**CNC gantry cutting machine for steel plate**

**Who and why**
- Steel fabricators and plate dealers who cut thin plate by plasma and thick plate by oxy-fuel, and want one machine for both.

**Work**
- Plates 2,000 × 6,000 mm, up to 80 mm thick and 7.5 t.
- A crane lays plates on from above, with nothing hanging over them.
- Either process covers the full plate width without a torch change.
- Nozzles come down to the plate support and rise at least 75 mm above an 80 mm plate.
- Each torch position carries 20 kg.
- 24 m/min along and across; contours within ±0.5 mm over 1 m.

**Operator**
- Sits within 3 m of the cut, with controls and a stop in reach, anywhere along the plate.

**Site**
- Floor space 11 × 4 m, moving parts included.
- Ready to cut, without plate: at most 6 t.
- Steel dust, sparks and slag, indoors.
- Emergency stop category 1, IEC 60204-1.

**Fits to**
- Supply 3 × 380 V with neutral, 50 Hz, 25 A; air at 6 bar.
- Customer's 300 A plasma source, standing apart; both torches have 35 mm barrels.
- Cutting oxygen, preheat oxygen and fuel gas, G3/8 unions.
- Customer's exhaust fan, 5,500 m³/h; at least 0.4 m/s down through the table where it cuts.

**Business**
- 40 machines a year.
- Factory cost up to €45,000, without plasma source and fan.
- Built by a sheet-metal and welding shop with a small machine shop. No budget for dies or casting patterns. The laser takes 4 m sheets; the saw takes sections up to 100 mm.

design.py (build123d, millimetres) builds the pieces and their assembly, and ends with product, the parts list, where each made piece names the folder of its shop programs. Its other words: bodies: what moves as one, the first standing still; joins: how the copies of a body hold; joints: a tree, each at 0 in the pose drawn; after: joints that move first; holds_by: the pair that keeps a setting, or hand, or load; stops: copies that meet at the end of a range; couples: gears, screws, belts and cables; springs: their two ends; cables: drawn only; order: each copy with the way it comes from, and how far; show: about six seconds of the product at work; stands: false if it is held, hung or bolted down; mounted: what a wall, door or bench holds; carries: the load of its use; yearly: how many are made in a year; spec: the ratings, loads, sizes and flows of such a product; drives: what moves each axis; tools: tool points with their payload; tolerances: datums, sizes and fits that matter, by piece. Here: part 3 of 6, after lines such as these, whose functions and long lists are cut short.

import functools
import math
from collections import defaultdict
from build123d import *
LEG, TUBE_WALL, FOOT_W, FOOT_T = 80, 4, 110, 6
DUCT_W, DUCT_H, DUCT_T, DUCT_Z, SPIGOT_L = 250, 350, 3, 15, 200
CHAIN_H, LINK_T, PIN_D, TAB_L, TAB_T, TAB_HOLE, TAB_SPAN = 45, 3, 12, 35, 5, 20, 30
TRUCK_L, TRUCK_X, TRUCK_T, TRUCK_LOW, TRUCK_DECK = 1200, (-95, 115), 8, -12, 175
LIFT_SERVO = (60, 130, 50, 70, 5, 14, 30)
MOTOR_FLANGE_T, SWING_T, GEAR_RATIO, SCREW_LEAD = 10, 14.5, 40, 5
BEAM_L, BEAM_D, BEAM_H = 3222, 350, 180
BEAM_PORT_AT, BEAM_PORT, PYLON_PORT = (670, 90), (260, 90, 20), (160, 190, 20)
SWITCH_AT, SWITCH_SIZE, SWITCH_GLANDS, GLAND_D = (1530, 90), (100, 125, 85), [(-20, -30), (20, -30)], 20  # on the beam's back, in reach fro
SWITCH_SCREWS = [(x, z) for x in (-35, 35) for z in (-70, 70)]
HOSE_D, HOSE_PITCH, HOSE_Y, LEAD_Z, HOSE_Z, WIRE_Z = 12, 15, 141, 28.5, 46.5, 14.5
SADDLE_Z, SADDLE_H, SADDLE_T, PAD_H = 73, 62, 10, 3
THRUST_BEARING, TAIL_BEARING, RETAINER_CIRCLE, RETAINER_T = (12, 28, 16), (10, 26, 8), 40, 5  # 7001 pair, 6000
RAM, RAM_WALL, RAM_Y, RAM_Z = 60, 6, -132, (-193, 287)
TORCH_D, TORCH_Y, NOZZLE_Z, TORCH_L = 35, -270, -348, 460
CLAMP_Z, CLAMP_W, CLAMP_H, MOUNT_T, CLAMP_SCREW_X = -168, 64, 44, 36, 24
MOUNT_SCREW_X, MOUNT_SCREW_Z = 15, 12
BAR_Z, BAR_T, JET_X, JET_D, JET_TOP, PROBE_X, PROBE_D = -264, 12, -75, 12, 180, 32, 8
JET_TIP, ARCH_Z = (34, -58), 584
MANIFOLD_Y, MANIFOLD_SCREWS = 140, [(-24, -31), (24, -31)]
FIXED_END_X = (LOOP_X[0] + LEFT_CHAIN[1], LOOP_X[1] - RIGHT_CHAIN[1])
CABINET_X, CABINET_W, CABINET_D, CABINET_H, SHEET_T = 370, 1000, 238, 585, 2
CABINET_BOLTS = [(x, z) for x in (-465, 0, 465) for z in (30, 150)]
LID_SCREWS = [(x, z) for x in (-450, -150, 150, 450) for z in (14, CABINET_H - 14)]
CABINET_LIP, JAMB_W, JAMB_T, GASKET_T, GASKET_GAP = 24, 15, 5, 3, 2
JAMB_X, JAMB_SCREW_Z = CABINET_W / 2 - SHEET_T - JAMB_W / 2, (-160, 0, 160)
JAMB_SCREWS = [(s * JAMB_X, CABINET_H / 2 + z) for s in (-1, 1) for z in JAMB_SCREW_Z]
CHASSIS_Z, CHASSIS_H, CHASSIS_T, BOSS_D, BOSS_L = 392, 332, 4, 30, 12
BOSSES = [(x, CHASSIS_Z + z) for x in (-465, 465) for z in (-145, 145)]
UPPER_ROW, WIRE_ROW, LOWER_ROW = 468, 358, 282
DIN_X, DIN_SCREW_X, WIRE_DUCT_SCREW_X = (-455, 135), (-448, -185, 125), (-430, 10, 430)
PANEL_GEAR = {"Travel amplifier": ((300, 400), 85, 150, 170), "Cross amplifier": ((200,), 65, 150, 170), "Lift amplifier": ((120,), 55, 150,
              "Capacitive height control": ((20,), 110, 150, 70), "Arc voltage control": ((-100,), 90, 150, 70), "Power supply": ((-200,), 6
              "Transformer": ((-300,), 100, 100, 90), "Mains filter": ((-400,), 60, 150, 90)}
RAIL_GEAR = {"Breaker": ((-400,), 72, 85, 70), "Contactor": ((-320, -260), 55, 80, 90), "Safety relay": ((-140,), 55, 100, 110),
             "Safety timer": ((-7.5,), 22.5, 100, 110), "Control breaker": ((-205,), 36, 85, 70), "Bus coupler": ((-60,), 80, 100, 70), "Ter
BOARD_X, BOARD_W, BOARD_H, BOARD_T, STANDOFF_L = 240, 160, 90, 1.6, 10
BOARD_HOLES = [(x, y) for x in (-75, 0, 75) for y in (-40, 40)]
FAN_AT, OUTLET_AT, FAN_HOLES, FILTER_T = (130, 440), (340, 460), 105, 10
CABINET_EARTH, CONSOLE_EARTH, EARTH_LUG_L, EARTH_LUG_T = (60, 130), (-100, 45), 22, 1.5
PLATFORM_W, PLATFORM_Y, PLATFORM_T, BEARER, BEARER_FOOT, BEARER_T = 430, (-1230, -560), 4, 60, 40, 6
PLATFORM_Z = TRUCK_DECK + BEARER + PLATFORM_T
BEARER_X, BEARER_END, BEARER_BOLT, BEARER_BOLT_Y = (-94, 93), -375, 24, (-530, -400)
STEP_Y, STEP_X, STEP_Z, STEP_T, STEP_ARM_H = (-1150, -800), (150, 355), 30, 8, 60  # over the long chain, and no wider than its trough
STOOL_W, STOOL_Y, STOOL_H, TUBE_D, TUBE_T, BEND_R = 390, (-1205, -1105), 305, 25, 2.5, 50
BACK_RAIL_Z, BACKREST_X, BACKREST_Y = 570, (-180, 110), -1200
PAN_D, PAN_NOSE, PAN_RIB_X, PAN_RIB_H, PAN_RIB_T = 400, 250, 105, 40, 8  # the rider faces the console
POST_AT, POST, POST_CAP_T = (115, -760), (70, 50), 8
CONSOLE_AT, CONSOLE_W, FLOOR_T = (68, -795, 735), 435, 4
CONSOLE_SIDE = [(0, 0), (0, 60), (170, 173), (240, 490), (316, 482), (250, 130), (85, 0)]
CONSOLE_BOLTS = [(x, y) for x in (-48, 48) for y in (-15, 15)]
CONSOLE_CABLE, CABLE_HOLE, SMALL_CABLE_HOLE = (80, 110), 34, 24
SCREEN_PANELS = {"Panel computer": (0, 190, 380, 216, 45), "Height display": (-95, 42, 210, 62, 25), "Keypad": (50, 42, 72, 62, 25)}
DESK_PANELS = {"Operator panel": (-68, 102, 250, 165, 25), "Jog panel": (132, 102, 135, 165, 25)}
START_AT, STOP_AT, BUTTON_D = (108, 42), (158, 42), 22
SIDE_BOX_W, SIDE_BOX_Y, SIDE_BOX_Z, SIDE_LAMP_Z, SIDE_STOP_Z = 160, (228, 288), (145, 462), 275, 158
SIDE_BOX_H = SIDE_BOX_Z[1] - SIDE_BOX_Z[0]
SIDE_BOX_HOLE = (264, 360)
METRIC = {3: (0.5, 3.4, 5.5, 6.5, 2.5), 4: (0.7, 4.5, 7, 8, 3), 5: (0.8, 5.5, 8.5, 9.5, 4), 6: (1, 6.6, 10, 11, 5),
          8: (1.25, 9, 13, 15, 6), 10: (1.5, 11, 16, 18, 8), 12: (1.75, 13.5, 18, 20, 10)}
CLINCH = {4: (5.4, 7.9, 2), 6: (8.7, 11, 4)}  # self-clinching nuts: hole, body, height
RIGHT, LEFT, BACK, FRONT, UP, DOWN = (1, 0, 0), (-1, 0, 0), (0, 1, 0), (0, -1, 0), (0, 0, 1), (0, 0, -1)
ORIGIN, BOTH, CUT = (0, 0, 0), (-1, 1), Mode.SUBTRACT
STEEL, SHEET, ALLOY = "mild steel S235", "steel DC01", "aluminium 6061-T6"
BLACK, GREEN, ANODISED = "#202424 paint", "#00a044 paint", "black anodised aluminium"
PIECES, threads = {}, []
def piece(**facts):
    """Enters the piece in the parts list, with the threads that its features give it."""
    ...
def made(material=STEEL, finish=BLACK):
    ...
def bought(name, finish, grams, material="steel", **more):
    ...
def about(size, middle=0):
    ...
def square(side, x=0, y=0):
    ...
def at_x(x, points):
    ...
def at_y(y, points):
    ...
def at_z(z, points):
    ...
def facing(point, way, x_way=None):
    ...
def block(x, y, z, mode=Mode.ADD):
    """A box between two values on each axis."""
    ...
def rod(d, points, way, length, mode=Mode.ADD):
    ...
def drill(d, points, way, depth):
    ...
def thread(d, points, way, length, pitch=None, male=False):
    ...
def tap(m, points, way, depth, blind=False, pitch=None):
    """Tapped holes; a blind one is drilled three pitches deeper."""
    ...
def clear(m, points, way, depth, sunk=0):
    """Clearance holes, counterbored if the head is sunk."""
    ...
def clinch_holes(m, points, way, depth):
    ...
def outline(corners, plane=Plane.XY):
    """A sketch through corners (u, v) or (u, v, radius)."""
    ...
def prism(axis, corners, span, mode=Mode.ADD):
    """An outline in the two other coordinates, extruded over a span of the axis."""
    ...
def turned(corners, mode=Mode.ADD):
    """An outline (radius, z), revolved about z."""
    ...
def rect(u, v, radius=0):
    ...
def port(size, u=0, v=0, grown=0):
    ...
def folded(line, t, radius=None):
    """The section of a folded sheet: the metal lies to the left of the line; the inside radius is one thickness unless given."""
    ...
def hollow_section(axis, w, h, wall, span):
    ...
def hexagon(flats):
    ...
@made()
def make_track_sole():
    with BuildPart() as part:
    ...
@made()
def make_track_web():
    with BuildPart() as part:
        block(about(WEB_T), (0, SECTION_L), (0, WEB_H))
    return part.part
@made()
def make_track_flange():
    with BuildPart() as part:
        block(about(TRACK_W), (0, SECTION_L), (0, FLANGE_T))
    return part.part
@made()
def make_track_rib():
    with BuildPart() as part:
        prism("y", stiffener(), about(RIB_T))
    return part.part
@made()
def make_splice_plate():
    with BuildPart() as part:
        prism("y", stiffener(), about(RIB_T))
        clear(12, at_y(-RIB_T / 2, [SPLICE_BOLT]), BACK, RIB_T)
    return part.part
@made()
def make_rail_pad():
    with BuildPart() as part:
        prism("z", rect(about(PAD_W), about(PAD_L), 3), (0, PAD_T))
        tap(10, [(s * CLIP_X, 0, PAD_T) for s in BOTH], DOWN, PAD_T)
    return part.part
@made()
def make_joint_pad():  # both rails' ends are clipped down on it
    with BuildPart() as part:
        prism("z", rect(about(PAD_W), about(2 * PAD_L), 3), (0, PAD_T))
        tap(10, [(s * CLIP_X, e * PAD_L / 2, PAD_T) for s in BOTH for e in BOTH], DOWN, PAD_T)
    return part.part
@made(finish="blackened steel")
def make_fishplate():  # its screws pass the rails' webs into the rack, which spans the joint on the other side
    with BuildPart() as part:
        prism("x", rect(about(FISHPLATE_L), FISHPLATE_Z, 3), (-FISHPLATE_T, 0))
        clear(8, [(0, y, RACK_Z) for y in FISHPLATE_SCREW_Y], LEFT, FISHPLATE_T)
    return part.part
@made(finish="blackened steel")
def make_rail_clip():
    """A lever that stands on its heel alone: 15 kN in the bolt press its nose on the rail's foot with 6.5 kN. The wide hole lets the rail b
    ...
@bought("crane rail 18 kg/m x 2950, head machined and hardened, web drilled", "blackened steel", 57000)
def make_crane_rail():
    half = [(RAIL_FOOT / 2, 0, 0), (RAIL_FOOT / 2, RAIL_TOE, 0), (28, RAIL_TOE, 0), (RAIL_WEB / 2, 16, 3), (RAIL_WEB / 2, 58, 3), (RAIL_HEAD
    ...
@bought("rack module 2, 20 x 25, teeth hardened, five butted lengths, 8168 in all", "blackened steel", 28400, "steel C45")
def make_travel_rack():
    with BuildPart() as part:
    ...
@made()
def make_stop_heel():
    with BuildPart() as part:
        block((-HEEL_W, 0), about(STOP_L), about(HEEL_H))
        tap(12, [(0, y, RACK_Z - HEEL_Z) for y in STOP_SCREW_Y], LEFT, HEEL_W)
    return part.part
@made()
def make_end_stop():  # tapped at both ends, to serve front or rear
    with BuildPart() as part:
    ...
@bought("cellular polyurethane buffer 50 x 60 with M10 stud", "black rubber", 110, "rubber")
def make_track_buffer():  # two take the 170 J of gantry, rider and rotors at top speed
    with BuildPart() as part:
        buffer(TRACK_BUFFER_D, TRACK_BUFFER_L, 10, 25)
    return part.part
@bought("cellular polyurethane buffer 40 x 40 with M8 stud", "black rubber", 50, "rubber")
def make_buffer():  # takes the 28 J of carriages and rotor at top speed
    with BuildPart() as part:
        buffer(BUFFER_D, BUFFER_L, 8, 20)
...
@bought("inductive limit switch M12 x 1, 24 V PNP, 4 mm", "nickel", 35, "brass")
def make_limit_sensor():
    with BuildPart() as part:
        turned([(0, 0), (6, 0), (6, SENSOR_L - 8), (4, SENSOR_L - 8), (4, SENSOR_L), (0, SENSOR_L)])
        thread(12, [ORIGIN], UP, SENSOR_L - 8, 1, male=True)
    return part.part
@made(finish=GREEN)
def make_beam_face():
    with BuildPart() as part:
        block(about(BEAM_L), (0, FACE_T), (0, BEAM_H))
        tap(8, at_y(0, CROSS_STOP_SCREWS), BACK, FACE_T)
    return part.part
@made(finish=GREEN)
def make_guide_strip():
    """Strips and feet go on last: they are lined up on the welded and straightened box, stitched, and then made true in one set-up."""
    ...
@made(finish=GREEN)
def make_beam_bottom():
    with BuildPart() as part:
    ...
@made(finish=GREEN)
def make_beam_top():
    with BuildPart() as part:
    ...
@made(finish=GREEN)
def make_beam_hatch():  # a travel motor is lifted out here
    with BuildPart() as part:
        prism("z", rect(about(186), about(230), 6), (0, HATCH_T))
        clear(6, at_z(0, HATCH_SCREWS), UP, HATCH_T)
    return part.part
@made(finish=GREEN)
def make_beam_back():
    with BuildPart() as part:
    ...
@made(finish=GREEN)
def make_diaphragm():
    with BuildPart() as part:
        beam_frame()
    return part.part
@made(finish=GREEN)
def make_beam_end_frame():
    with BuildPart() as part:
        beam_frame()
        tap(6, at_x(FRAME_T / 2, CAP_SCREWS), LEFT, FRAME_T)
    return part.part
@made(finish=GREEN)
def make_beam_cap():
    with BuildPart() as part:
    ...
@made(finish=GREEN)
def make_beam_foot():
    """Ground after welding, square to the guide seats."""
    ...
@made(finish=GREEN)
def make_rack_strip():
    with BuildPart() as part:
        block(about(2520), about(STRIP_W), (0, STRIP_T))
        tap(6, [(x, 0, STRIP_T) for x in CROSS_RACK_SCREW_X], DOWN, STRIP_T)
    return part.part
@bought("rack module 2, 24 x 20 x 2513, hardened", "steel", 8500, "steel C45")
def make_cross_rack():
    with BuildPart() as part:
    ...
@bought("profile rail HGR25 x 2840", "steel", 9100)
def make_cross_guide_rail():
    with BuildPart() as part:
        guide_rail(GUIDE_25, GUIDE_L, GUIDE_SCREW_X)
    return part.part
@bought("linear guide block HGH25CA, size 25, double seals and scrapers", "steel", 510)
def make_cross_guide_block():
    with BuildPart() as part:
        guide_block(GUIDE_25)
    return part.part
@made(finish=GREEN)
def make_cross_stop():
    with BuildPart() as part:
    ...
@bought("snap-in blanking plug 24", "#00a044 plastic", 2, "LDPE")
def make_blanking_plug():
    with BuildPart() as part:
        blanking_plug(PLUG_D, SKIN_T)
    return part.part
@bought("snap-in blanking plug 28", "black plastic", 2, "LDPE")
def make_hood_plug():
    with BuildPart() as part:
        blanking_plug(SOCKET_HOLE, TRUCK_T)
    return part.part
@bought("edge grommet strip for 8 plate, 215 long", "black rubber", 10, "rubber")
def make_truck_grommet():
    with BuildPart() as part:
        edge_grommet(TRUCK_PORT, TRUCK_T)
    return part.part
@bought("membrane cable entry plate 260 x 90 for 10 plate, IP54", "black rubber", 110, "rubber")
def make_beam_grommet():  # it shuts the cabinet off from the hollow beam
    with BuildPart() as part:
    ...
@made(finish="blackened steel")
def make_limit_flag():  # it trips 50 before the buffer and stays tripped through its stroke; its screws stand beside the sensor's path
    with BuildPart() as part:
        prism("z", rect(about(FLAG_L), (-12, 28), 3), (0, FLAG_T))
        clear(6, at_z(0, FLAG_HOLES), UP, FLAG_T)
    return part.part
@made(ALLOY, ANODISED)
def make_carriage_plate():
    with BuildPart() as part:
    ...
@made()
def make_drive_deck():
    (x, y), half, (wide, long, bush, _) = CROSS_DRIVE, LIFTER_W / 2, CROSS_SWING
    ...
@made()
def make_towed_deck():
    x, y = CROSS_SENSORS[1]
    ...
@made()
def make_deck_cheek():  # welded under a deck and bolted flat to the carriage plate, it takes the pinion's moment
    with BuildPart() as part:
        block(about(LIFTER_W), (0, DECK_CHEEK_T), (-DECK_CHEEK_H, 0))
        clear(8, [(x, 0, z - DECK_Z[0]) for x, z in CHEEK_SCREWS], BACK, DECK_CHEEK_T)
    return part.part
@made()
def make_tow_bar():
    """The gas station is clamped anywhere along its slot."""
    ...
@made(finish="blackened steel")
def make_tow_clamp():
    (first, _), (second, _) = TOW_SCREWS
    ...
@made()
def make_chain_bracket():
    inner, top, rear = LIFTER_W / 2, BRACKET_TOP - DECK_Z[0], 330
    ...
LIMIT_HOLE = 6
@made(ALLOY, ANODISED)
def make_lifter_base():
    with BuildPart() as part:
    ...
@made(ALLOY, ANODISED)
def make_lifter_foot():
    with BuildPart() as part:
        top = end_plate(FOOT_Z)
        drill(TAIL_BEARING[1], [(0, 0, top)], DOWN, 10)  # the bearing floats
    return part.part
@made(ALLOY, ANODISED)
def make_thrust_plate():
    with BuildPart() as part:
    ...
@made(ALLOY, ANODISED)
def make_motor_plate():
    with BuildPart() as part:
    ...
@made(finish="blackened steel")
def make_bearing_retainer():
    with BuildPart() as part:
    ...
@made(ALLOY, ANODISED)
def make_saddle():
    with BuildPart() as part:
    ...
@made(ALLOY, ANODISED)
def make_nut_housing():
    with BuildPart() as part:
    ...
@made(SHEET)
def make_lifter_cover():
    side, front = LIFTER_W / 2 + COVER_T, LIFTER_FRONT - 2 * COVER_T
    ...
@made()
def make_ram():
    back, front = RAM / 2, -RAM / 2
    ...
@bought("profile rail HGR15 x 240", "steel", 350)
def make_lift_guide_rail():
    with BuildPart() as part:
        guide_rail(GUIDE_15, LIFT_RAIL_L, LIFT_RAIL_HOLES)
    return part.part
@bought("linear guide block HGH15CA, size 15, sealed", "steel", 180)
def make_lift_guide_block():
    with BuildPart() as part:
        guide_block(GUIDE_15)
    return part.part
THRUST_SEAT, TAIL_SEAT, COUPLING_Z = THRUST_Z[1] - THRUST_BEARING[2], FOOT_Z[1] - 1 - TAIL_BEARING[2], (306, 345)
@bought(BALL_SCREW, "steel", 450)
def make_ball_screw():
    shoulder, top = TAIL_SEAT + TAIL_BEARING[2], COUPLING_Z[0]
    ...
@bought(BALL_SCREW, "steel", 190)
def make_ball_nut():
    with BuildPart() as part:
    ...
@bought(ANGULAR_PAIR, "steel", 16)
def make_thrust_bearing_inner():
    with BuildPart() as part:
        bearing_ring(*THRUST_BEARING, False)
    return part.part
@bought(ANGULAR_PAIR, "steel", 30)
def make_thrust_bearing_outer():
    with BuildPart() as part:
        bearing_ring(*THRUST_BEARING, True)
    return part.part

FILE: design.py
@piece(bought="BEARING 6000")
def make_tail_bearing_inner():
    with BuildPart() as part:
        bearing_ring(*TAIL_BEARING, False)
    return part.part


@piece(bought="BEARING 6000")
def make_tail_bearing_outer():
    with BuildPart() as part:
        bearing_ring(*TAIL_BEARING, True)
    return part.part


@bought("bearing lock nut M12 x 1, self-locking", "blackened steel", 12)
def make_lock_nut():
    with BuildPart() as part:
        rod(16.5, [ORIGIN], UP, 2)
        prism("z", hexagon(17), (2, 11))
        tap(12, [ORIGIN], UP, 11, pitch=1)
    return part.part


@bought("helical beam coupling 32 x 39, bores 10 and 14, with clamp hubs", "aluminium", 70, "aluminium")
def make_coupling():
    length = COUPLING_Z[1] - COUPLING_Z[0]
    with BuildPart() as part:
        turned([(5, 0), (16, 0), (16, length), (7, length), (7, 17), (5, 17)])
        for z in (16, 19, 22):
            turned(rect((10, 17), (z, z + 1)), CUT)
    return part.part


PLASMA_LIFT_MOTOR = "AC servo motor 400 W 1.27 N m 3000 rpm, 220 V, absolute encoder, 24 V holding brake 1.3 N m"
GAS_LIFT_MOTOR = "DC gear motor 24 V 60 W, 1 N m at 500 rpm, with encoder and holding brake 1 N m"


@bought(PLASMA_LIFT_MOTOR, "#303234 paint", 1600)
def make_plasma_lift_motor():
    with BuildPart() as part:
        servo_case(LIFT_SERVO)
    return part.part


@bought(PLASMA_LIFT_MOTOR, "steel", 85)
def make_plasma_lift_motor_rotor():
    with BuildPart() as part:
        motor_shaft(LIFT_SERVO)
    return part.part


@bought(GAS_LIFT_MOTOR, "#303234 paint", 1300)
def make_gas_lift_motor():
    flange, length, pilot, circle, m, shaft, _ = LIFT_SERVO
    with BuildPart() as part:
        motor_flange(flange, pilot, circle, m)
        turned([(0, MOTOR_FLANGE_T), (29, MOTOR_FLANGE_T), (29, 45), (27, 47), (27, length, 4), (0, length)])
        motor_plugs(LIFT_SERVO)
        drill(shaft + 0.1, [(0, 0, -3)], UP, 43)
    return part.part


@bought(GAS_LIFT_MOTOR, "steel", 85)
def make_gas_lift_motor_rotor():
    with BuildPart() as part:
        motor_shaft(LIFT_SERVO)
    return part.part


LIMIT_L, LIMIT_H = 40, 26


@bought("inductive limit switch, block 12 x 26 x 40, 5 mm on any metal, 24 V, normally closed", "black plastic", 20, "PBT-GF30")
def make_lift_limit_sensor():  # it senses the saddle over 2 mm, 6 from its outer end
    with BuildPart() as part:
        block(about(12), (-LIMIT_H, 0), about(LIMIT_L))
        clear(4, [(0, -LIMIT_H, s * LIMIT_HOLE) for s in BOTH], BACK, LIMIT_H, LIMIT_H - 10)
    return part.part


@bought("polyurethane strip 90 Shore A, 10 x 3, self-adhesive, 80 long", "black rubber", 3, "rubber")
def make_stroke_pad():
    with BuildPart() as part:
        block(about(80), about(SADDLE_T), (-PAD_H, 0))
    return part.part


# ---------------------------------------------------------------- torches
CLAMP_BACK, CLAMP_GAP, CAP_FRONT = RAM_Y - RAM - MOUNT_T - TORCH_Y, 1, -25


@bought("magnetic torch breakaway with collision switch, 24 V", ANODISED, 350, "aluminium")
def make_torch_breakaway():
    with BuildPart() as part:
        prism("y", rect(about(50), about(CLAMP_H), 4), (-MOUNT_T, 0))
        clear(6, [(s * MOUNT_SCREW_X, -MOUNT_T, 0) for s in BOTH], BACK, MOUNT_T, 12)
        tap(6, [(0, -MOUNT_T, s * MOUNT_SCREW_Z) for s in BOTH], BACK, 12, blind=True)
    return part.part


@made(ALLOY, ANODISED)
def make_torch_clamp():
    with BuildPart() as part:
        block(about(CLAMP_W), (CLAMP_GAP, CLAMP_BACK), about(CLAMP_H))
        drill(TORCH_D, [(0, 0, -CLAMP_H / 2)], UP, CLAMP_H)
        clear(6, [(0, 0, s * MOUNT_SCREW_Z) for s in BOTH], BACK, CLAMP_BACK, CLAMP_BACK - 15)
        tap(6, [(s * CLAMP_SCREW_X, CLAMP_GAP, 0) for s in BOTH], BACK, 14, blind=True)
    return part.part


@made(ALLOY, ANODISED)
def make_clamp_cap():
    with BuildPart() as part:
        prism("z", [(-CLAMP_W / 2, -CLAMP_GAP), (-CLAMP_W / 2, CAP_FRONT, 2), (CLAMP_W / 2, CAP_FRONT, 2), (CLAMP_W / 2, -CLAMP_GAP)], about(CLAMP_H))
        drill(TORCH_D, [(0, 0, -CLAMP_H / 2)], UP, CLAMP_H)
        clear(6, [(s * CLAMP_SCREW_X, CAP_FRONT, 0) for s in BOTH], BACK, -CAP_FRONT, 7)
    return part.part


def torch_knob(way, z=392):
    rod(8, [(0, 0, z)], way, 40)
    rod(18, [Vector(0, 0, z) + Vector(way) * 36], way, 14)


@bought("plasma machine torch 300 A, barrel 35, liquid cooled, with ohmic sensing cap", "#1c4a28 plastic", 1500, "brass")
def make_plasma_torch():
    r = TORCH_D / 2
    with BuildPart() as part:
        turned([(0, 0), (4, 0), (11, 14), (15, 20), (15, 50), (r, 53), (r, 370), (r - 2, 372), (r - 2, 385), (r, 387), (r, TORCH_L), (0, TORCH_L)])
        torch_knob(LEFT)  # locks the lead's sleeve
        drill(3, [ORIGIN], UP, 10)
    return part.part


UNION_X = (-14, 0, 14)


@bought("oxy-fuel machine torch, barrel 35, three valves, unions 3/8-24, flashback arrestors", "brass", 1700, "brass")
def make_gas_torch():
    r = TORCH_D / 2
    with BuildPart() as part:
        turned([(0, 0), (4, 0), (7, 30), (13, 30), (13, 50), (r, 53), (r, 370), (0, 370)])
        prism("z", rect(about(44), about(30), 6), (370, 410))
        rod(12, [(x, 0, 410) for x in UNION_X], UP, TORCH_L - 410)
        for way in (LEFT, FRONT, RIGHT):
            torch_knob(way)
        drill(2, [ORIGIN], UP, 10)
    return part.part


@made(ALLOY, "aluminium")
def make_torch_bar():  # one bar for both torches; only the gas torch fills the height sensor's hole
    with BuildPart() as part:
        prism("z", [(JET_X - 22, -14, 4), (-32, -14, 12), (-18, -26, 6), (PROBE_X + 12, -26, 6), (PROBE_X + 12, 26, 6), (-18, 26, 6), (-32, 14, 12), (JET_X - 22, 14, 4)], (0, BAR_T))
        for x, d, front in ((0, TORCH_D, -26), (JET_X, JET_D, -14), (PROBE_X, PROBE_D, -26)):
            drill(d + 0.1, [(x, 0, 0)], UP, BAR_T)
            tap(6, [(x, front, BAR_T / 2)], BACK, -front - math.sqrt(d * d / 4 - 9))
    return part.part


def jet_tube():
    """Upright beside the torch, with its lower end bent toward the nozzle."""
    with BuildLine(Plane.XZ) as path:
        FilletPolyline((0, -20), (0, -42), JET_TIP, radius=14)
    with BuildSketch(Plane.XY.offset(-20)) as section:
        Circle(4.5)
    sweep(section.sketch, path.line)
    turned([(0, -22), (JET_D / 2, -22), (JET_D / 2, 110), (4, 112), (4, 124), (JET_D / 2, 126), (JET_D / 2, 155), (4, 158), (4, JET_TOP), (0, JET_TOP)])


@bought("pilot burner with spark igniter, 24 V", "brass", 160, "brass")
def make_pilot_burner():
    with BuildPart() as part:
        jet_tube()
    return part.part


@bought("laser pointer on a bent arm, 24 V 1 W", "brass", 160, "brass")
def make_laser_pointer():  # it looks straight down, so that its dot keeps the same offset from the torch at every height
    with BuildPart() as part:
        jet_tube()
        rod(14, [(JET_TIP[0], 0, JET_TIP[1] + 14)], DOWN, 26)
        drill(6, [(JET_TIP[0], 0, JET_TIP[1] - 12)], UP, 4)
    return part.part


PROBE_TOP = 40


@bought("capacitive height sensor ring, 2 to 30 mm, IP64", "blackened steel", 70)
def make_height_sensor():
    low = NOZZLE_Z + 8 - BAR_Z
    with BuildPart() as part:
        turned(rect((22, PROBE_X + 1), (low, low + 3)))
        rod(PROBE_D, [(PROBE_X, 0, low)], UP, PROBE_TOP - low)
    return part.part


MANIFOLD_D, PORT_H, COIL_TOP = 46, 24, 85


@bought("gas manifold with three inlets and four solenoid valves 24 V 8 W: fuel, pilot fuel, preheat oxygen, cutting oxygen", "brass", 1400, "brass")
def make_gas_manifold():
    with BuildPart() as part:
        block(about(78), about(MANIFOLD_D), (0, 40))
        block(about(78), (-39, 0), (0, 5))
        rod(18, [(x, 0, 40) for x in (-29, -10, 10, 29)], UP, COIL_TOP - 40)
        clear(6, at_z(0, MANIFOLD_SCREWS), UP, 5)
    return part.part


# ---------------------------------------------------------------- cabinet
CABINET_IN, CABINET_PORT_AT = CABINET_W - 2 * SHEET_T, (BEAM_PORT_AT[0] - CABINET_X, BEAM_PORT_AT[1])
CHAIN_PORT = (sum(FIXED_END_X) / 2 - CABINET_X, BEAM_H + CHAIN_H / 2)
ENTRY_W, ENTRY_H, ENTRY_R = 116, 36, 10
# Cables between cabinet and beam: place across, height, diameter
BEAM_LEADS = {"mains": (240, 60, 14), "signals": (215, 78, 9), "stop": (340, 72, 8), "left power": (285, 120, 10), "left encoder": (310, 106, 6),
              "right power": (385, 120, 10), "right encoder": (410, 106, 6), "left limit": (185, 100, 4), "right limit": (195, 94, 4),
              "console power": (255, 122, 8), "console bus": (268, 110, 8), "console stop": (204, 86, 6)}


@made(SHEET)
def make_cabinet_body():
    d, h, lip = CABINET_D, CABINET_H, CABINET_LIP
    with BuildPart() as part:
        prism("x", folded([(d, h - lip), (d, h), (0, h), (0, 0), (d, 0), (d, lip)], SHEET_T), about(CABINET_IN))
        clear(8, at_y(0, CABINET_BOLTS), BACK, SHEET_T)
        prism("y", port(BEAM_PORT, *CABINET_PORT_AT), (0, SHEET_T), CUT)
        prism("y", rect(about(ENTRY_W, CHAIN_PORT[0]), about(ENTRY_H, CHAIN_PORT[1]), ENTRY_R), (0, SHEET_T), CUT)
        drill(6, at_y(0, [CABINET_EARTH]), BACK, SHEET_T)
        clinch_holes(4, at_y(d, LID_SCREWS), FRONT, SHEET_T)
    return part.part


def cabinet_side():
    prism("x", rect((0, CABINET_D), (0, CABINET_H), 2 * SHEET_T), about(SHEET_T))


@made(SHEET)
def make_cabinet_side():
    with BuildPart() as part:
        cabinet_side()
    return part.part


def grille(axis, middle, span):
    for k in range(-4, 5):
        prism(axis, rect(about(84, middle[0]), about(6, middle[1] + 10 * k), 2), span, CUT)


@made(SHEET)
def make_cabinet_fan_side():
    with BuildPart() as part:
        cabinet_side()
        grille("x", FAN_AT, about(SHEET_T))
        clear(4, at_x(SHEET_T / 2, square(FAN_HOLES, *FAN_AT)), LEFT, SHEET_T)
    return part.part


@made()
def make_cabinet_jamb():
    with BuildPart() as part:
        block(about(JAMB_W), (-JAMB_T, 0), about(CABINET_H - 2 * CABINET_LIP))
        tap(4, [(0, 0, z) for z in JAMB_SCREW_Z], FRONT, JAMB_T)
    return part.part


@made(SHEET)
def make_cabinet_lid():
    with BuildPart() as part:
        prism("y", rect(about(CABINET_W), (4, CABINET_H - 4), 4), (0, SHEET_T))
        clear(4, at_y(0, LID_SCREWS + JAMB_SCREWS), BACK, SHEET_T)
        grille("y", OUTLET_AT, (0, SHEET_T))
        clinch_holes(4, at_y(0, square(FAN_HOLES, *OUTLET_AT)), BACK, SHEET_T)
    return part.part


@bought("self-adhesive closed-cell EPDM foam gasket strip, 3 thick", "black rubber", 25, "foam")
def make_lid_gasket():
    with BuildPart() as part:
        block(about(CABINET_W - 2), (0, GASKET_T), (5, CABINET_H - 5))
        block(about(CABINET_IN - 2 * JAMB_W), (0, GASKET_T), (CABINET_LIP, CABINET_H - CABINET_LIP), CUT)
        clear(4, at_y(0, LID_SCREWS + JAMB_SCREWS), BACK, GASKET_T)
    return part.part


@bought("fan filter 120 with mat and louvred cover, IP54", "black plastic", 60, "ABS")
def make_air_filter():
    with BuildPart() as part:
        prism("z", rect(about(120), about(120), 5), (0, FILTER_T))
        grille("z", (0, 0), (0, FILTER_T))
        clear(4, at_z(0, square(FAN_HOLES)), UP, FILTER_T)
    return part.part


@made()
def make_chassis_boss():
    with BuildPart() as part:
        rod(BOSS_D, [ORIGIN], UP, BOSS_L)
        tap(6, [(0, 0, BOSS_L)], DOWN, BOSS_L)
    return part.part


GEAR_SCREWS = [(x, UPPER_ROW + s * (h / 2 + 6)) for xs, _, h, _ in PANEL_GEAR.values() for x in xs for s in BOTH]
RAIL_SCREWS = [(x, LOWER_ROW) for x in DIN_SCREW_X]
WIRE_DUCT_SCREWS = [(x, WIRE_ROW) for x in WIRE_DUCT_SCREW_X]
BOARD_POSTS = [(BOARD_X + x, LOWER_ROW + y) for x, y in BOARD_HOLES]


@made(finish="zinc steel")
def make_chassis_plate():
    with BuildPart() as part:
        prism("y", rect(about(960), about(CHASSIS_H), 3), (-CHASSIS_T, 0))
        for m, points in ((4, GEAR_SCREWS + RAIL_SCREWS + WIRE_DUCT_SCREWS), (3, BOARD_POSTS)):
            tap(m, [(x, 0, z - CHASSIS_Z) for x, z in points], FRONT, CHASSIS_T)
        clear(6, [(x, 0, z - CHASSIS_Z) for x, z in BOSSES], FRONT, CHASSIS_T)
    return part.part


def panel_gear(name, fins=0):
    """A case with a lug above and below."""
    _, w, h, d = PANEL_GEAR[name]
    prism("z", [(-w / 2, 0), (w / 2, 0), (w / 2, d, 3), (-w / 2, d, 3)], about(h))
    block(about(w - 10), (0, 2), about(h + 22))
    clear(4, [(0, 0, s * (h / 2 + 6)) for s in BOTH], BACK, 2)
    if fins:
        with Locations(*[(w / 2, 12 + 8 * k, 0) for k in range(fins)]):
            Box(16, 4, h, mode=CUT)


def rail_gear(name):
    """A case that clips on a 35 mm top-hat rail, EN 60715."""
    _, w, h, d = RAIL_GEAR[name]
    prism("x", [(y, s * z) for s in BOTH for y, z in [(4, h / 2), (d - 10, h / 2), (d - 10, 20), (d, 20)][::-s]], about(w))
    block(about(w), (6.5, 7.5), about(35), CUT)
    block(about(w), (0, 7), about(33.8), CUT)


@bought("servo amplifier 1.5 kW, 3 x 400 V, 4.7 A, 14 A peak, braking resistor, dynamic brake, safe torque off", "#c8c8c4 plastic", 1900, "aluminium")
def make_travel_amplifier():
    with BuildPart() as part:
        panel_gear("Travel amplifier", 8)
    return part.part


@bought("servo amplifier 750 W, 220 V, 4.1 A, 12 A peak, braking resistor, dynamic brake, safe torque off", "#c8c8c4 plastic", 1600, "aluminium")
def make_cross_amplifier():
    with BuildPart() as part:
        panel_gear("Cross amplifier", 8)
    return part.part


@bought("servo amplifier 400 W, 220 V, 2.4 A, 7 A peak, safe torque off, brake output", "#c8c8c4 plastic", 1000, "aluminium")
def make_lift_amplifier():
    with BuildPart() as part:
        panel_gear("Lift amplifier", 8)
    return part.part


@bought("capacitive height controller with DC motor driver, 24 V AC 5 A", "#c8c8c4 plastic", 900, "aluminium")
def make_capacitive_height_control():
    with BuildPart() as part:
        panel_gear("Capacitive height control")
    return part.part


@bought("arc voltage height controller with ohmic input, 24 V 0.5 A", "#c8c8c4 plastic", 700, "aluminium")
def make_arc_voltage_control():
    with BuildPart() as part:
        panel_gear("Arc voltage control")
    return part.part


@bought("power supply 220 V to 24 V 10 A", "aluminium", 900, "aluminium")
def make_power_supply():
    with BuildPart() as part:
        panel_gear("Power supply", 6)
    return part.part


@bought("safety transformer 220 V to 24 V AC, 160 VA", "blackened steel", 2800)
def make_transformer():
    with BuildPart() as part:
        panel_gear("Transformer")
    return part.part


@bought("mains filter 3 x 400 V 20 A", "aluminium", 1000, "aluminium")
def make_mains_filter():
    with BuildPart() as part:
        panel_gear("Mains filter")
    return part.part


@bought("circuit breaker C20, four poles, 400 V", "white plastic", 480, "PA6 V0")
def make_breaker():
    with BuildPart() as part:
        rail_gear("Breaker")
    return part.part


@bought("circuit breaker C6, two poles, 230 V", "white plastic", 240, "PA6 V0")
def make_control_breaker():
    with BuildPart() as part:
        rail_gear("Control breaker")
    return part.part


@bought("earth ring terminal M6 with toothed washer", "tin", 4, "copper")
def make_earth_lug():
    with BuildPart() as part:
        rod(12, [ORIGIN], UP, EARTH_LUG_T)
        block((0, EARTH_LUG_L), about(5), (0, EARTH_LUG_T))
        rod(6, [(EARTH_LUG_L, 0, 3.5)], LEFT, 11)
        drill(6.4, [ORIGIN], UP, EARTH_LUG_T)
    return part.part


@bought("contactor 400 V 25 A, coil 24 V", "#c8c8c4 plastic", 450, "PA6 V0")
def make_contactor():
    with BuildPart() as part:
        rail_gear("Contactor")
    return part.part


@bought("safety relay, two channels, seven contacts 6 A, 24 V", "yellow plastic", 300, "PA6 V0")
def make_safety_relay():
    with BuildPart() as part:
        rail_gear("Safety relay")
    return part.part


@bought("safety timer relay, two channels, off-delay 0.5 s, 24 V", "yellow plastic", 180, "PA6 V0")
def make_safety_timer():
    with BuildPart() as part:
        rail_gear("Safety timer")
    return part.part


@bought("fieldbus coupler, 16 inputs and 8 outputs, 24 V", "#c8c8c4 plastic", 280, "PC V0")
def make_bus_coupler():
    with BuildPart() as part:
        rail_gear("Bus coupler")
    return part.part


@bought("terminal block row, 20 ways with earth terminals, 400 V 24 A", "grey plastic", 220, "PA6 V0")
def make_terminal_row():
    with BuildPart() as part:
        rail_gear("Terminal row")
    return part.part


@bought("top-hat mounting strip 35 x 7.5, EN 60715", "zinc steel", 200)
def make_din_strip():
    with BuildPart() as part:
        prism("x", [(y, s * z) for s in BOTH for y, z in [(0, 13.5), (6.5, 13.5), (6.5, 17.5), (7.5, 17.5), (7.5, 12.5), (1, 12.5)][::-s]], DIN_X)
        clear(4, [(x, 0, 0) for x in DIN_SCREW_X], BACK, 1)
    return part.part


@bought("slotted wire duct 25 x 60", "grey plastic", 300, "PVC")
def make_wire_duct():
    with BuildPart() as part:
        block(about(900), (0, 60), about(25))
        block(about(900), (2, 60), about(22), CUT)
        with Locations(*[(20 * k, 40, 0) for k in range(-21, 22)]):
            Box(10, 50, 25, mode=CUT)
        drill(5.5, [(x, 0, 0) for x in WIRE_DUCT_SCREW_X], BACK, 2)
    return part.part


@made("FR4", "green")
def make_output_board():  # six switched 24 V outputs
    with BuildPart() as part:
        block(about(BOARD_W), about(BOARD_H), (0, BOARD_T))
        drill(3.2, at_z(0, BOARD_HOLES), UP, BOARD_T)
    return part.part


@bought("hexagon spacer M3 x 10, male and female", "brass", 2, "brass")
def make_board_spacer():
    with BuildPart() as part:
        prism("z", hexagon(5.5), (0, STANDOFF_L))
        rod(3, [ORIGIN], DOWN, 5)
        thread(3, [ORIGIN], DOWN, 5, male=True)
        tap(3, [(0, 0, STANDOFF_L)], DOWN, 7)
    return part.part


FAN_T = 38


@bought("filter fan 120 x 38, 24 V 5 W", "black plastic", 280, "PBT-GF30")
def make_cabinet_fan():
    with BuildPart() as part:
        prism("z", rect(about(120), about(120), 5), (0, FAN_T))
        drill(114, [ORIGIN], UP, FAN_T)
        rod(45, [(0, 0, 4)], UP, FAN_T - 4)
        with Locations((0, 0, FAN_T - 2)), PolarLocations(39, 4):
            Box(39, 5, 4)
        tap(4, at_z(0, square(FAN_HOLES)), UP, 10)
    return part.part


BUTTON_DEPTH = 40

def panel_button(head):
    """For a 22 mm panel hole, IEC 60947-5-1."""
    turned([(0, -BUTTON_DEPTH), (10, -BUTTON_DEPTH), (10, -14), (BUTTON_D / 2, -14), (BUTTON_D / 2, 0), *head])
    thread(BUTTON_D, [ORIGIN], DOWN, 14, 1, male=True)


@bought("enclosed main switch, four poles, 400 V 32 A, lockable, IP65, with two glands", "red plastic", 520, "PA6 V0")
def make_main_switch():
    wide, high, deep = SWITCH_SIZE
    with BuildPart() as part:
        prism("y", rect(about(wide), about(high), 6), (0, deep))
        block(about(wide - 12), (0, TAB_T), about(high + 32))
        rod(60, [(0, deep, 0)], BACK, 8)
        block(about(50), (deep, deep + 28), about(12))
        rod(GLAND_D, at_y(0, SWITCH_GLANDS), FRONT, GLAND_D)
        clear(6, at_y(0, SWITCH_SCREWS), BACK, TAB_T)
    return part.part


@bought("emergency stop button, two break contacts, 24 V 3 A", "red plastic", 60, "PA6 V0")
def make_stop_button():
    with BuildPart() as part:
        panel_button([(15, 0), (15, 12), (20, 14), (20, 24, 4), (0, 28)])
    return part.part


@bought("push button, 24 V 3 A", "green plastic", 30, "PA6 V0")
def make_start_button():
    with BuildPart() as part:
        panel_button([(13, 0), (13, 6), (10, 6), (10, 9, 1), (0, 9)])
    return part.part


@bought("LED signal lamp 45, 24 V 0.5 W", "white plastic", 35, "PC")
def make_ready_lamp():
    with BuildPart() as part:
        panel_button([(22.5, 0), (22.5, 8, 4), (0, 11)])
    return part.part


@bought("panel nut M22 x 1", "black plastic", 3, "PA6-GF30")
def make_panel_nut():
    with BuildPart() as part:
        prism("z", hexagon(27), (0, 6))
        tap(BUTTON_D, [ORIGIN], UP, 6, pitch=1)
    return part.part


@bought("split cable entry grommet 116 x 36 with cord grip", "black rubber", 45, "rubber")
def make_entry_grommet():
    with BuildPart() as part:
        for lip, span in ((4, (-8, 0)), (0, (0, SHEET_T)), (1, (SHEET_T, SHEET_T + 2))):
            prism("y", rect(about(ENTRY_W + 2 * lip), about(ENTRY_H + 2 * lip), ENTRY_R + lip), span)
        prism("y", rect(about(ENTRY_W - 10), about(8.2, WIRE_Z - CHAIN_H / 2), 3), (-8, SHEET_T + 2), CUT)
    return part.part


def grommet(hole, wall):
    r = hole / 2
    turned([(r - 3, 2), (r + 2.5, 2, 1), (r + 2.5, 0), (r, 0), (r, -wall), (r + 1, -wall), (r - 1, -wall - 3), (r - 3, -wall - 3)])


@bought("cable grommet for a 34 hole in 8 plate", "black rubber", 5, "rubber")
def make_hood_grommet():
    with BuildPart() as part:
        grommet(CABLE_HOLE, TRUCK_T)
    return part.part


@bought("cable grommet for a 34 hole in 4 plate", "black rubber", 4, "rubber")
def make_post_grommet():
    with BuildPart() as part:
        grommet(CABLE_HOLE, PLATFORM_T)
    return part.part


@bought("cable grommet for a 24 hole in 2 sheet", "black rubber", 2, "rubber")
def make_side_grommet():
    with BuildPart() as part:
        grommet(SMALL_CABLE_HOLE, SHEET_T)
    return part.part


@bought("cable grommet for a 24 hole in 3 sheet", "black rubber", 2, "rubber")
def make_duct_grommet():
    with BuildPart() as part:
        grommet(SMALL_CABLE_HOLE, DUCT_T)
    return part.part


# ---------------------------------------------------------------- platform and seat
PLATFORM_L, BEARER_L = PLATFORM_Y[1] - PLATFORM_Y[0], BEARER_END - PLATFORM_Y[0]
SKIRT_H = BEARER + PLATFORM_T


@made()
def make_platform():
    half = PLATFORM_W / 2
    with BuildPart() as part:
        prism("y", folded([(half, -SKIRT_H), (half, 0), (-half, 0), (-half, -SKIRT_H)], PLATFORM_T), (0, PLATFORM_L))
        drill(CABLE_HOLE, [(POST_AT[0] - TRUCK_MID, POST_AT[1] - PLATFORM_Y[0], 0)], DOWN, PLATFORM_T)
    return part.part


@made()
def make_platform_front():
    half, r = PLATFORM_W / 2, 2 * PLATFORM_T
    with BuildPart() as part:
        prism("y", [(half, -SKIRT_H), (half, 0, r), (-half, 0, r), (-half, -SKIRT_H)], (-PLATFORM_T, 0))
    return part.part


def bearer(side):
    prism("y", [(side * x, z) for x, z in [(0, 0), (BEARER_FOOT, 0), (BEARER_FOOT, BEARER_T), (BEARER_T, BEARER_T), (BEARER_T, BEARER), (0, BEARER)]], (0, BEARER_L))
    clear(8, [(side * BEARER_BOLT, y - PLATFORM_Y[0], 0) for y in BEARER_BOLT_Y], UP, BEARER_T)


@made()
def make_inner_bearer():
    with BuildPart() as part:
        bearer(1)
    return part.part


@made()
def make_outer_bearer():
    with BuildPart() as part:
        bearer(-1)
    return part.part


@made()
def make_step_arm():  # lies across under both bearers: the tread hangs on its outer end, the handrail stands on its inner one
    (near, far), low, half = STEP_X, STEP_Z - STEP_T - TRUCK_DECK, PLATFORM_W / 2
    with BuildPart() as part:
        prism("y", [(TRUCK_MID - half, 0), (TRUCK_MID + half, 0), (far, low + 50, 10), (far, low), (near, low), (near - 60, -STEP_ARM_H), (TRUCK_MID - half, -STEP_ARM_H)], about(STEP_T))
    return part.part


@made()
def make_step_tread():  # its holes shed dust and give a grip
    with BuildPart() as part:
        block(STEP_X, about(STEP_Y[1] - STEP_Y[0] - STEP_T), (-STEP_T, 0))
        drill(14, [(x, y, 0) for x in (190, 250, 310) for y in range(-140, 141, 40)], DOWN, STEP_T)
    return part.part


def bent_tube(corners, radius):
    with BuildLine(Plane.XZ) as path:
        FilletPolyline(*corners, radius=radius)
    with BuildSketch(Plane((corners[0][0], 0, corners[0][1]))) as section:
        Circle(TUBE_D / 2)
        Circle(TUBE_D / 2 - TUBE_T, mode=CUT)
    sweep(section.sketch, path.line)


@made(finish=GREEN)
def make_seat_hoop():
    top = STOOL_H - TUBE_D / 2
    with BuildPart() as part:
        bent_tube([(-STOOL_W / 2, 0), (-STOOL_W / 2, top), (STOOL_W / 2, top), (STOOL_W / 2, 0)], BEND_R)
    return part.part


@made(finish=GREEN)
def make_handrail():  # level with the back tube
    half, top = (STEP_Y[1] - STEP_Y[0]) / 2, STEP_ARM_H + SKIRT_H + BACK_RAIL_Z
    with BuildPart() as part:
        bent_tube([(-half, 0), (-half, top), (half, top), (half, 0)], BEND_R)
    return part.part


PAN_T = 4
PAN_Y = STOOL_Y[0] - TUBE_D / 2 - PAN_T


@made(finish=GREEN)
def make_seat_pan():
    half, waist = (STOOL_W + TUBE_D) / 2, STOOL_Y[1] + TUBE_D - PAN_Y
    with BuildPart() as part:
        prism("x", folded([(PAN_D, 0), (0, 0), (0, -30)], PAN_T), about(2 * half))
        side = [(half, 0, 0), (half, waist, 0), (PAN_NOSE / 2, PAN_D, 30)]
        prism("z", side + [(-x, y, r) for x, y, r in side[::-1]], (-30, 0), Mode.INTERSECT)
    return part.part


@made(finish=GREEN)
def make_seat_rib():  # from the first hoop, under the second one
    start, hoop, end = PAN_T + TUBE_D, STOOL_Y[1] - PAN_Y, PAN_D - 20
    with BuildPart() as part:
        prism("x", [(start, 0), (start, -TUBE_D), (hoop - TUBE_D, -PAN_RIB_H), (hoop + 2 * TUBE_D, -PAN_RIB_H), (end, -10, 5), (end, 0)], about(PAN_RIB_T))
        prism("x", rect(about(TUBE_D + 0.5, hoop), about(2 * TUBE_D), 10), about(PAN_RIB_T), CUT)
    return part.part


RAIL_RISE, RAIL_END = BACK_RAIL_Z - STOOL_H - PAN_T, -218


@made(finish=GREEN)
def make_back_tube():
    with BuildPart() as part:
        bent_tube([(STOOL_W / 2, 0), (STOOL_W / 2, RAIL_RISE), (RAIL_END, RAIL_RISE)], BEND_R)  # the same bend as the hoops
    return part.part


@bought("ribbed end plug for tube 25 x 2.5", "#00a044 plastic", 4, "LDPE")
def make_tube_plug():
    r = TUBE_D / 2 - TUBE_T + 0.02
    with BuildPart() as part:
        turned([(0, 0), (r - 1.5, 0), (r - 1.5, -14), (r - 0.5, -14), (r, -12), (r, 0), (TUBE_D / 2, 0), (TUBE_D / 2, 4, 2), (0, 4)])
    return part.part


@made(finish=GREEN)
def make_backrest():
    with BuildPart() as part:
        block(BACKREST_X, about(PAN_T), (0, RAIL_RISE - TUBE_D / 2))
    return part.part


POST_H = CONSOLE_AT[2] - POST_CAP_T - PLATFORM_Z


@made()
def make_console_post():
    with BuildPart() as part:
        hollow_section("z", *POST, TUBE_WALL, (0, POST_H))
    return part.part


@made()
def make_post_cap():
    with BuildPart() as part:
        prism("z", rect(about(120), about(60), 4), (0, POST_CAP_T))
        drill(CABLE_HOLE + 6, [ORIGIN], UP, POST_CAP_T)
        clear(6, at_z(0, CONSOLE_BOLTS), UP, POST_CAP_T)
    return part.part


# ---------------------------------------------------------------- console
CONSOLE_IN = CONSOLE_W - 2 * SHEET_T
POST_IN_CONSOLE = (POST_AT[0] - CONSOLE_AT[0], POST_AT[1] - CONSOLE_AT[1])


def console_face(k):
    """The face that starts at corner k of the side view: x across, y along it, z outward."""
    (y0, z0), (y1, z1) = CONSOLE_SIDE[k:k + 2]
    return Plane(origin=(0, y0, z0), x_dir=RIGHT, z_dir=(0, z0 - z1, y1 - y0))


DESK, SCREEN, REAR = console_face(1), console_face(2), console_face(4)
REAR_L = math.dist(*CONSOLE_SIDE[4:6])
LEDGE_W, LEDGE_T = 20, 5
LEDGE_X = (CONSOLE_IN - LEDGE_W) / 2
LEDGE_SCREW_Y = (-140, 0, 140)


def panel_screws(panel):
    x, y, w, h, _ = panel
    return [(x + i * (w / 2 - 6), y + j * (h / 2 - 6)) for i in BOTH for j in (BOTH if h > 100 else (0,))]


def on_face(face, points, z=0):
    return [tuple(face.from_local_coords((x, y, z))) for x, y in points]


@made(SHEET)
def make_console_face():
    with BuildPart() as part:
        prism("x", folded(CONSOLE_SIDE[4::-1], SHEET_T), about(CONSOLE_IN))
        for face, panels in ((SCREEN, SCREEN_PANELS), (DESK, DESK_PANELS)):
            for panel in panels.values():
                x, y, w, h, _ = panel
                extrude(outline(rect(about(w - 24, x), about(h - 14, y), 2), face), amount=SHEET_T, dir=-face.z_dir, mode=CUT)
                clinch_holes(4, on_face(face, panel_screws(panel)), -face.z_dir, SHEET_T)
        drill(BUTTON_D + 0.4, on_face(SCREEN, [START_AT, STOP_AT]), -SCREEN.z_dir, SHEET_T)
    return part.part


@made()
def make_console_floor():
    with BuildPart() as part:
        prism("x", folded([(SHEET_T, 0), CONSOLE_SIDE[6], CONSOLE_SIDE[5]], FLOOR_T), about(CONSOLE_IN))
        drill(CABLE_HOLE, at_z(0, [POST_IN_CONSOLE]), UP, FLOOR_T)
        drill(6, at_z(0, [CONSOLE_EARTH]), UP, FLOOR_T)
        clinch_holes(6, [(POST_IN_CONSOLE[0] + x, POST_IN_CONSOLE[1] + y, 0) for x, y in CONSOLE_BOLTS], UP, FLOOR_T)
    return part.part


def console_side():
    prism("x", [(*p, r) for p, r in zip(CONSOLE_SIDE, (0, 2 * SHEET_T, SHEET_T, 2 * SHEET_T, 0, 0, 2 * FLOOR_T))], about(SHEET_T))


@made(SHEET)
def make_console_right_side():
    with BuildPart() as part:
        console_side()
    return part.part


@made(SHEET)
def make_console_left_side():
    with BuildPart() as part:
        console_side()
        drill(SMALL_CABLE_HOLE, at_x(SHEET_T / 2, [SIDE_BOX_HOLE]), LEFT, SHEET_T)
    return part.part


@made()
def make_console_ledge():
    with BuildPart() as part:
        block(about(LEDGE_W), about(320), (-LEDGE_T, 0))
        tap(4, [(0, y, 0) for y in LEDGE_SCREW_Y], DOWN, LEDGE_T)
    return part.part


@made(SHEET)
def make_console_back():
    with BuildPart() as part:
        prism("z", rect(about(CONSOLE_IN - 2), about(round(REAR_L) - 10), 2), (-SHEET_T, 0))
        clear(4, [(s * LEDGE_X, y, 0) for s in BOTH for y in LEDGE_SCREW_Y], DOWN, SHEET_T)
        for y in (-130, -118, -106, 106, 118, 130):
            prism("z", rect(about(200), about(5, y), 2), (-SHEET_T, 0), CUT)
    return part.part


SIDE_DISPLAY = (-26, 128, 40, 180, 20)
SIDE_BUTTON_X = -SIDE_BOX_W / 2
SIDE_BOX_D = SIDE_BOX_Y[1] - SIDE_BOX_Y[0]
SIDE_DISPLAY_SCREWS = [(SIDE_DISPLAY[0], SIDE_DISPLAY[1] + s * (SIDE_DISPLAY[3] / 2 - 6)) for s in BOTH]
SIDE_LID_SCREWS = [(x, z) for x in (-135, -25) for z in (14, SIDE_BOX_H - 14)]


@made(SHEET)
def make_side_box():
    (x, z, w, h, _), d, high, lip = SIDE_DISPLAY, SIDE_BOX_D, SIDE_BOX_H, 22
    with BuildPart() as part:
        prism("x", folded([(d, high - lip), (d, high), (0, high), (0, 0), (d, 0), (d, lip)], SHEET_T), (-SIDE_BOX_W, 0))
        drill(BUTTON_D + 0.4, [(SIDE_BUTTON_X, 0, v) for v in (SIDE_LAMP_Z, SIDE_STOP_Z)], BACK, SHEET_T)
        prism("y", rect(about(w - 14, x), about(h - 24, z), 2), (0, SHEET_T), CUT)
        clinch_holes(4, at_y(0, SIDE_DISPLAY_SCREWS), BACK, SHEET_T)
        clinch_holes(4, at_y(d, SIDE_LID_SCREWS), FRONT, SHEET_T)
    return part.part


@made(SHEET)
def make_side_box_end():
    with BuildPart() as part:
        prism("x", rect((0, SIDE_BOX_D), (0, SIDE_BOX_H), 2 * SHEET_T), (-SHEET_T, 0))
    return part.part


@made(SHEET)
def make_side_box_lid():
    with BuildPart() as part:
        prism("y", rect((-SIDE_BOX_W, -1), (4, SIDE_BOX_H - 4), 2), (0, SHEET_T))
        clear(4, at_y(0, SIDE_LID_SCREWS), BACK, SHEET_T)
    return part.part


BEZEL_T = 3


def front_panel(panel, keys=()):
    """A bezel with its case behind it. keys: columns, rows, pitch and middle of each field."""
    _, _, w, h, depth = panel
    prism("z", rect(about(w), about(h), 3), (0, BEZEL_T))
    prism("z", rect(about(w - 25), about(h - 15), 2), (-depth, 0))
    clear(4, at_z(0, panel_screws((0, 0, w, h, depth))), UP, BEZEL_T)
    for columns, rows, pitch, middle in keys:
        with Locations((*middle, BEZEL_T + 1)), GridLocations(pitch, pitch, columns, rows):
            Box(pitch - 4, pitch - 4, 2)


GLASS = (353, 199)
PANEL_COMPUTER = "CNC panel computer with 15 inch touchscreen, 220 V 60 W"


@bought(PANEL_COMPUTER, BLACK, 3400, "aluminium")
def make_panel_computer():
    with BuildPart() as part:
        front_panel(SCREEN_PANELS["Panel computer"])
        block(about(GLASS[0]), about(GLASS[1]), (1, BEZEL_T), CUT)
    return part.part


@bought("touchscreen glass, 15 inch, with its adhesive foam bed", "white", 400, "glass")
def make_screen_glass():
    with BuildPart() as part:
        block(about(GLASS[0] - 3), about(GLASS[1] - 3), (1, BEZEL_T))
    return part.part


@bought("torch height display, 24 V 3 W", "#050505 plastic", 250, "ABS")
def make_height_display():
    with BuildPart() as part:
        front_panel(SCREEN_PANELS["Height display"])
    return part.part


@bought("membrane keypad, 9 keys, 24 V", "white plastic", 80, "ABS")
def make_keypad():
    with BuildPart() as part:
        front_panel(SCREEN_PANELS["Keypad"], [(3, 3, 16, (0, 0))])
    return part.part


@bought("operator panel for two stations, with speed knobs, 24 V", "#55585a plastic", 700, "ABS")
def make_operator_panel():
    with BuildPart() as part:
        front_panel(DESK_PANELS["Operator panel"], [(10, 2, 22, (0, 4)), (2, 1, 22, (-85, 56))])
        rod(18, [(s * 92, -48, BEZEL_T) for s in BOTH], UP, 14)
    return part.part


@bought("jog panel with joystick, 24 V", "#101812 plastic", 450, "ABS")
def make_jog_panel():
    with BuildPart() as part:
        front_panel(DESK_PANELS["Jog panel"], [(4, 2, 24, (0, 42))])
        rod(30, [(0, -35, BEZEL_T)], UP, 6)
        rod(12, [(0, -35, BEZEL_T)], UP, 32)
    return part.part


@bought("arc voltage bar display, 24 V 1 W", "#050505 plastic", 90, "ABS")
def make_arc_display():
    with BuildPart() as part:
        front_panel((0, 0, SIDE_DISPLAY[3], SIDE_DISPLAY[2], SIDE_DISPLAY[4]))
    return part.part


# ---------------------------------------------------------------- standard fasteners
def shank(m, length):
    return [(0, -length), (m / 2 - 0.5, -length), (m / 2, 0.5 - length), (m / 2, 0)]


def make_cap_screw(m, length):
    _, _, head, _, key = METRIC[m]
    with BuildPart() as part:
        turned(shank(m, length) + [(head / 2, 0), (head / 2, 0.9 * m), (head / 2 - 0.1 * m, m), (0, m)])
        prism("z", hexagon(key), (0.45 * m, m), CUT)
    return part.part


def make_button_screw(m, length):
    head, high, key = {4: (7.6, 2.2, 2.5), 6: (10.5, 3.3, 4)}[m]
    with BuildPart() as part:
        turned(shank(m, length) + [(head / 2, 0), (head / 2, 0.5 * high, 0.3 * m), (0.4 * m, high), (0, high)])
        prism("z", hexagon(key), (0.4 * high, high), CUT)
    return part.part


def make_hex_bolt(m, length):
    flats, high = {10: (16, 6.4), 12: (18, 7.5)}[m]
    with BuildPart() as part:
        turned(shank(m, length) + [(0, 0)])
        prism("z", hexagon(flats), (0, high))
    return part.part


def make_set_screw(m, length):
    with BuildPart() as part:
        turned(shank(m, length) + [(0, 0)])
        prism("z", hexagon(m / 2), (-m / 2, 0), CUT)
    return part.part


def make_nut(m):
    with BuildPart() as part:
        prism("z", hexagon(1.5 * m), (0, 0.9 * m))
        drill(m, [ORIGIN], UP, m)
    return part.part


def make_thin_nut(m):
    with BuildPart() as part:
        prism("z", hexagon(1.5 * m), (0, m / 2))
        drill(m, [ORIGIN], UP, m)
    return part.part


def make_nyloc_nut(m):
    flats, body, high = {6: (10, 5.2, 7)}[m]
    with BuildPart() as part:
        prism("z", hexagon(flats), (0, body))
        turned([(0, body), (0.47 * flats, body), (0.4 * flats, high), (0, high)])
        drill(m, [ORIGIN], UP, high)
    return part.part


def make_clinch_nut(m):
    hole, body, high = CLINCH[m]
    with BuildPart() as part:
        turned([(m / 2, -0.9), (hole / 2, -0.9), (hole / 2, 0), (body / 2, 0), (body / 2, high), (m / 2, high)])
    return part.part


def make_clinch_stud(m, length):
    with BuildPart() as part:
        turned([(0, 0), (m / 2, 0), (m / 2, length - 0.6), (m / 2 - 0.6, length), (0, length)])
    return part.part


WASHERS = {6: (6.4, 12, 1.6), 8: (8.4, 16, 1.6), 12: (13, 24, 2.5)}


def make_washer(m):
    bore, outside, thick = WASHERS[m]
    with BuildPart() as part:
        turned(rect((bore / 2, outside / 2), (0, thick)))
    return part.part


def make_dowel(d, length):
    with BuildPart() as part:
        rod(d, [ORIGIN], UP, length)
        chamfer(part.edges().filter_by(GeomType.CIRCLE), d / 10)
    return part.part


# ---------------------------------------------------------------- places, bodies, joins and order of assembly
# Screws and plain nuts are set with medium-strength thread lock, except where they carry current.
FASTENERS = {"Cap screw": "ISO4762", "Button screw": "ISO7380", "Hex bolt": "ISO4017", "Set screw": "ISO4026", "Nut": "ISO4032", "Washer": "ISO7089", "Dowel": "ISO2338",
             "Thin nut": "ISO4035", "Nyloc nut": "ISO7040", "Clinch nut": "CLINCH", "Clinch stud": "STUD"}
PLACES, BODIES, JOINS, JOINTS, COUPLES, SPRINGS = defaultdict(list), defaultdict(list, frame=[]), [], [], [], []
TURNED_ROUND = Rot(0, 0, 180)


def join(copies, others, kind="weld"):
    """Welds are MAG fillets, stitched on sheet and on long seams."""
    JOINS.extend([a, b, kind] for a in copies for b in others)

class Stage:
    """A sub-assembly with a frame of its own. What is put into it gets its place, its body and its step in the order."""

    def __init__(self, name, body, frame=Location()):
        self.name, self.body, self.frame, self.steps = name, body, frame, []

    def point(self, p):
        return [round(v, 3) for v in (self.frame * Pos(*p)).position]

    def way(self, v):
        return [round(c, 6) for c in (self.frame * Pos(*v)).position - self.frame.position]

    def place(self, name, places, body=None):
        kind, _, size = name.rpartition(" ")
        if kind in FASTENERS and name not in PIECES:
            PIECES[name] = {"bought": f"{FASTENERS[kind]} {size}", "finish": "blackened steel"}
        copies = [f"{name}-{len(PLACES[name]) + k + 1}" for k in range(len(places))]
        PLACES[name] += [self.frame * (p if isinstance(p, Location) else Pos(*p)) for p in places]
        BODIES[body or self.body] += copies
        return copies

    def step(self, copies, way=UP, travel=60, path=None):
        move = {"path": [self.way(v) for v in path]} if path else {"from": self.way(way), "travel": travel}
        self.steps.append({"put": copies, **(move if self.steps else {})})
        return copies

    def put(self, name, places=(ORIGIN,), way=UP, travel=60, body=None, weld=(), then=None):
        copies = self.step(self.place(name, places, body), way, travel, then and [Vector(way) * travel, then])
        join(copies, weld)
        return copies

    def unit(self, parts, place, way=UP, travel=60):
        """The fixed and the moving parts of one bought unit."""
        return self.step([c for name, body in parts for c in self.place(name, [place], body)], way, travel)

    def screws(self, name, points, way, body=None, travel=None, then=None):
        length = float(name.rpartition("x")[2]) if "x" in name[-4:] else 15
        return self.put(name, [facing(p, way) for p in points], way, travel or length + 2, body, then=then)

    def clinch(self, m, points, way, sheet, then):
        join(self.screws(f"Clinch nut M{m}", points, way, travel=8, then=then), sheet, "press")

    def earth_stud(self, point, way, lead, sheet, thick, then):
        """A stud of its own on bare metal, with the earth wire's lug."""
        point, out = Vector(point), Vector(way)
        join(self.put("Clinch stud M6x16", [facing(point, way)], tuple(-out)), sheet, "press")
        self.put("Earth lug", [facing(point + out * thick, way, lead)], way, 22, then=then)
        self.screws("Nyloc nut M6", [point + out * (thick + EARTH_LUG_T)], way, travel=22, then=then)

    def fit(self, stage, way=UP, travel=300, path=None):
        self.steps.append({"group": stage.name, "steps": stage.steps})
        self.step([f"@{stage.name}"], way, travel, path)

    def hinge(self, name, on, at, axis, **more):
        JOINTS.append({"name": name, "type": "hinge", "on": on, "moves": name, "at": self.point(at), "axis": self.way(axis), **more})
        return name


site = Stage("site", "frame")


def side_of(s):
    """Turns a piece that is drawn for the right side round to the left."""
    return TURNED_ROUND if s < 0 else Location()
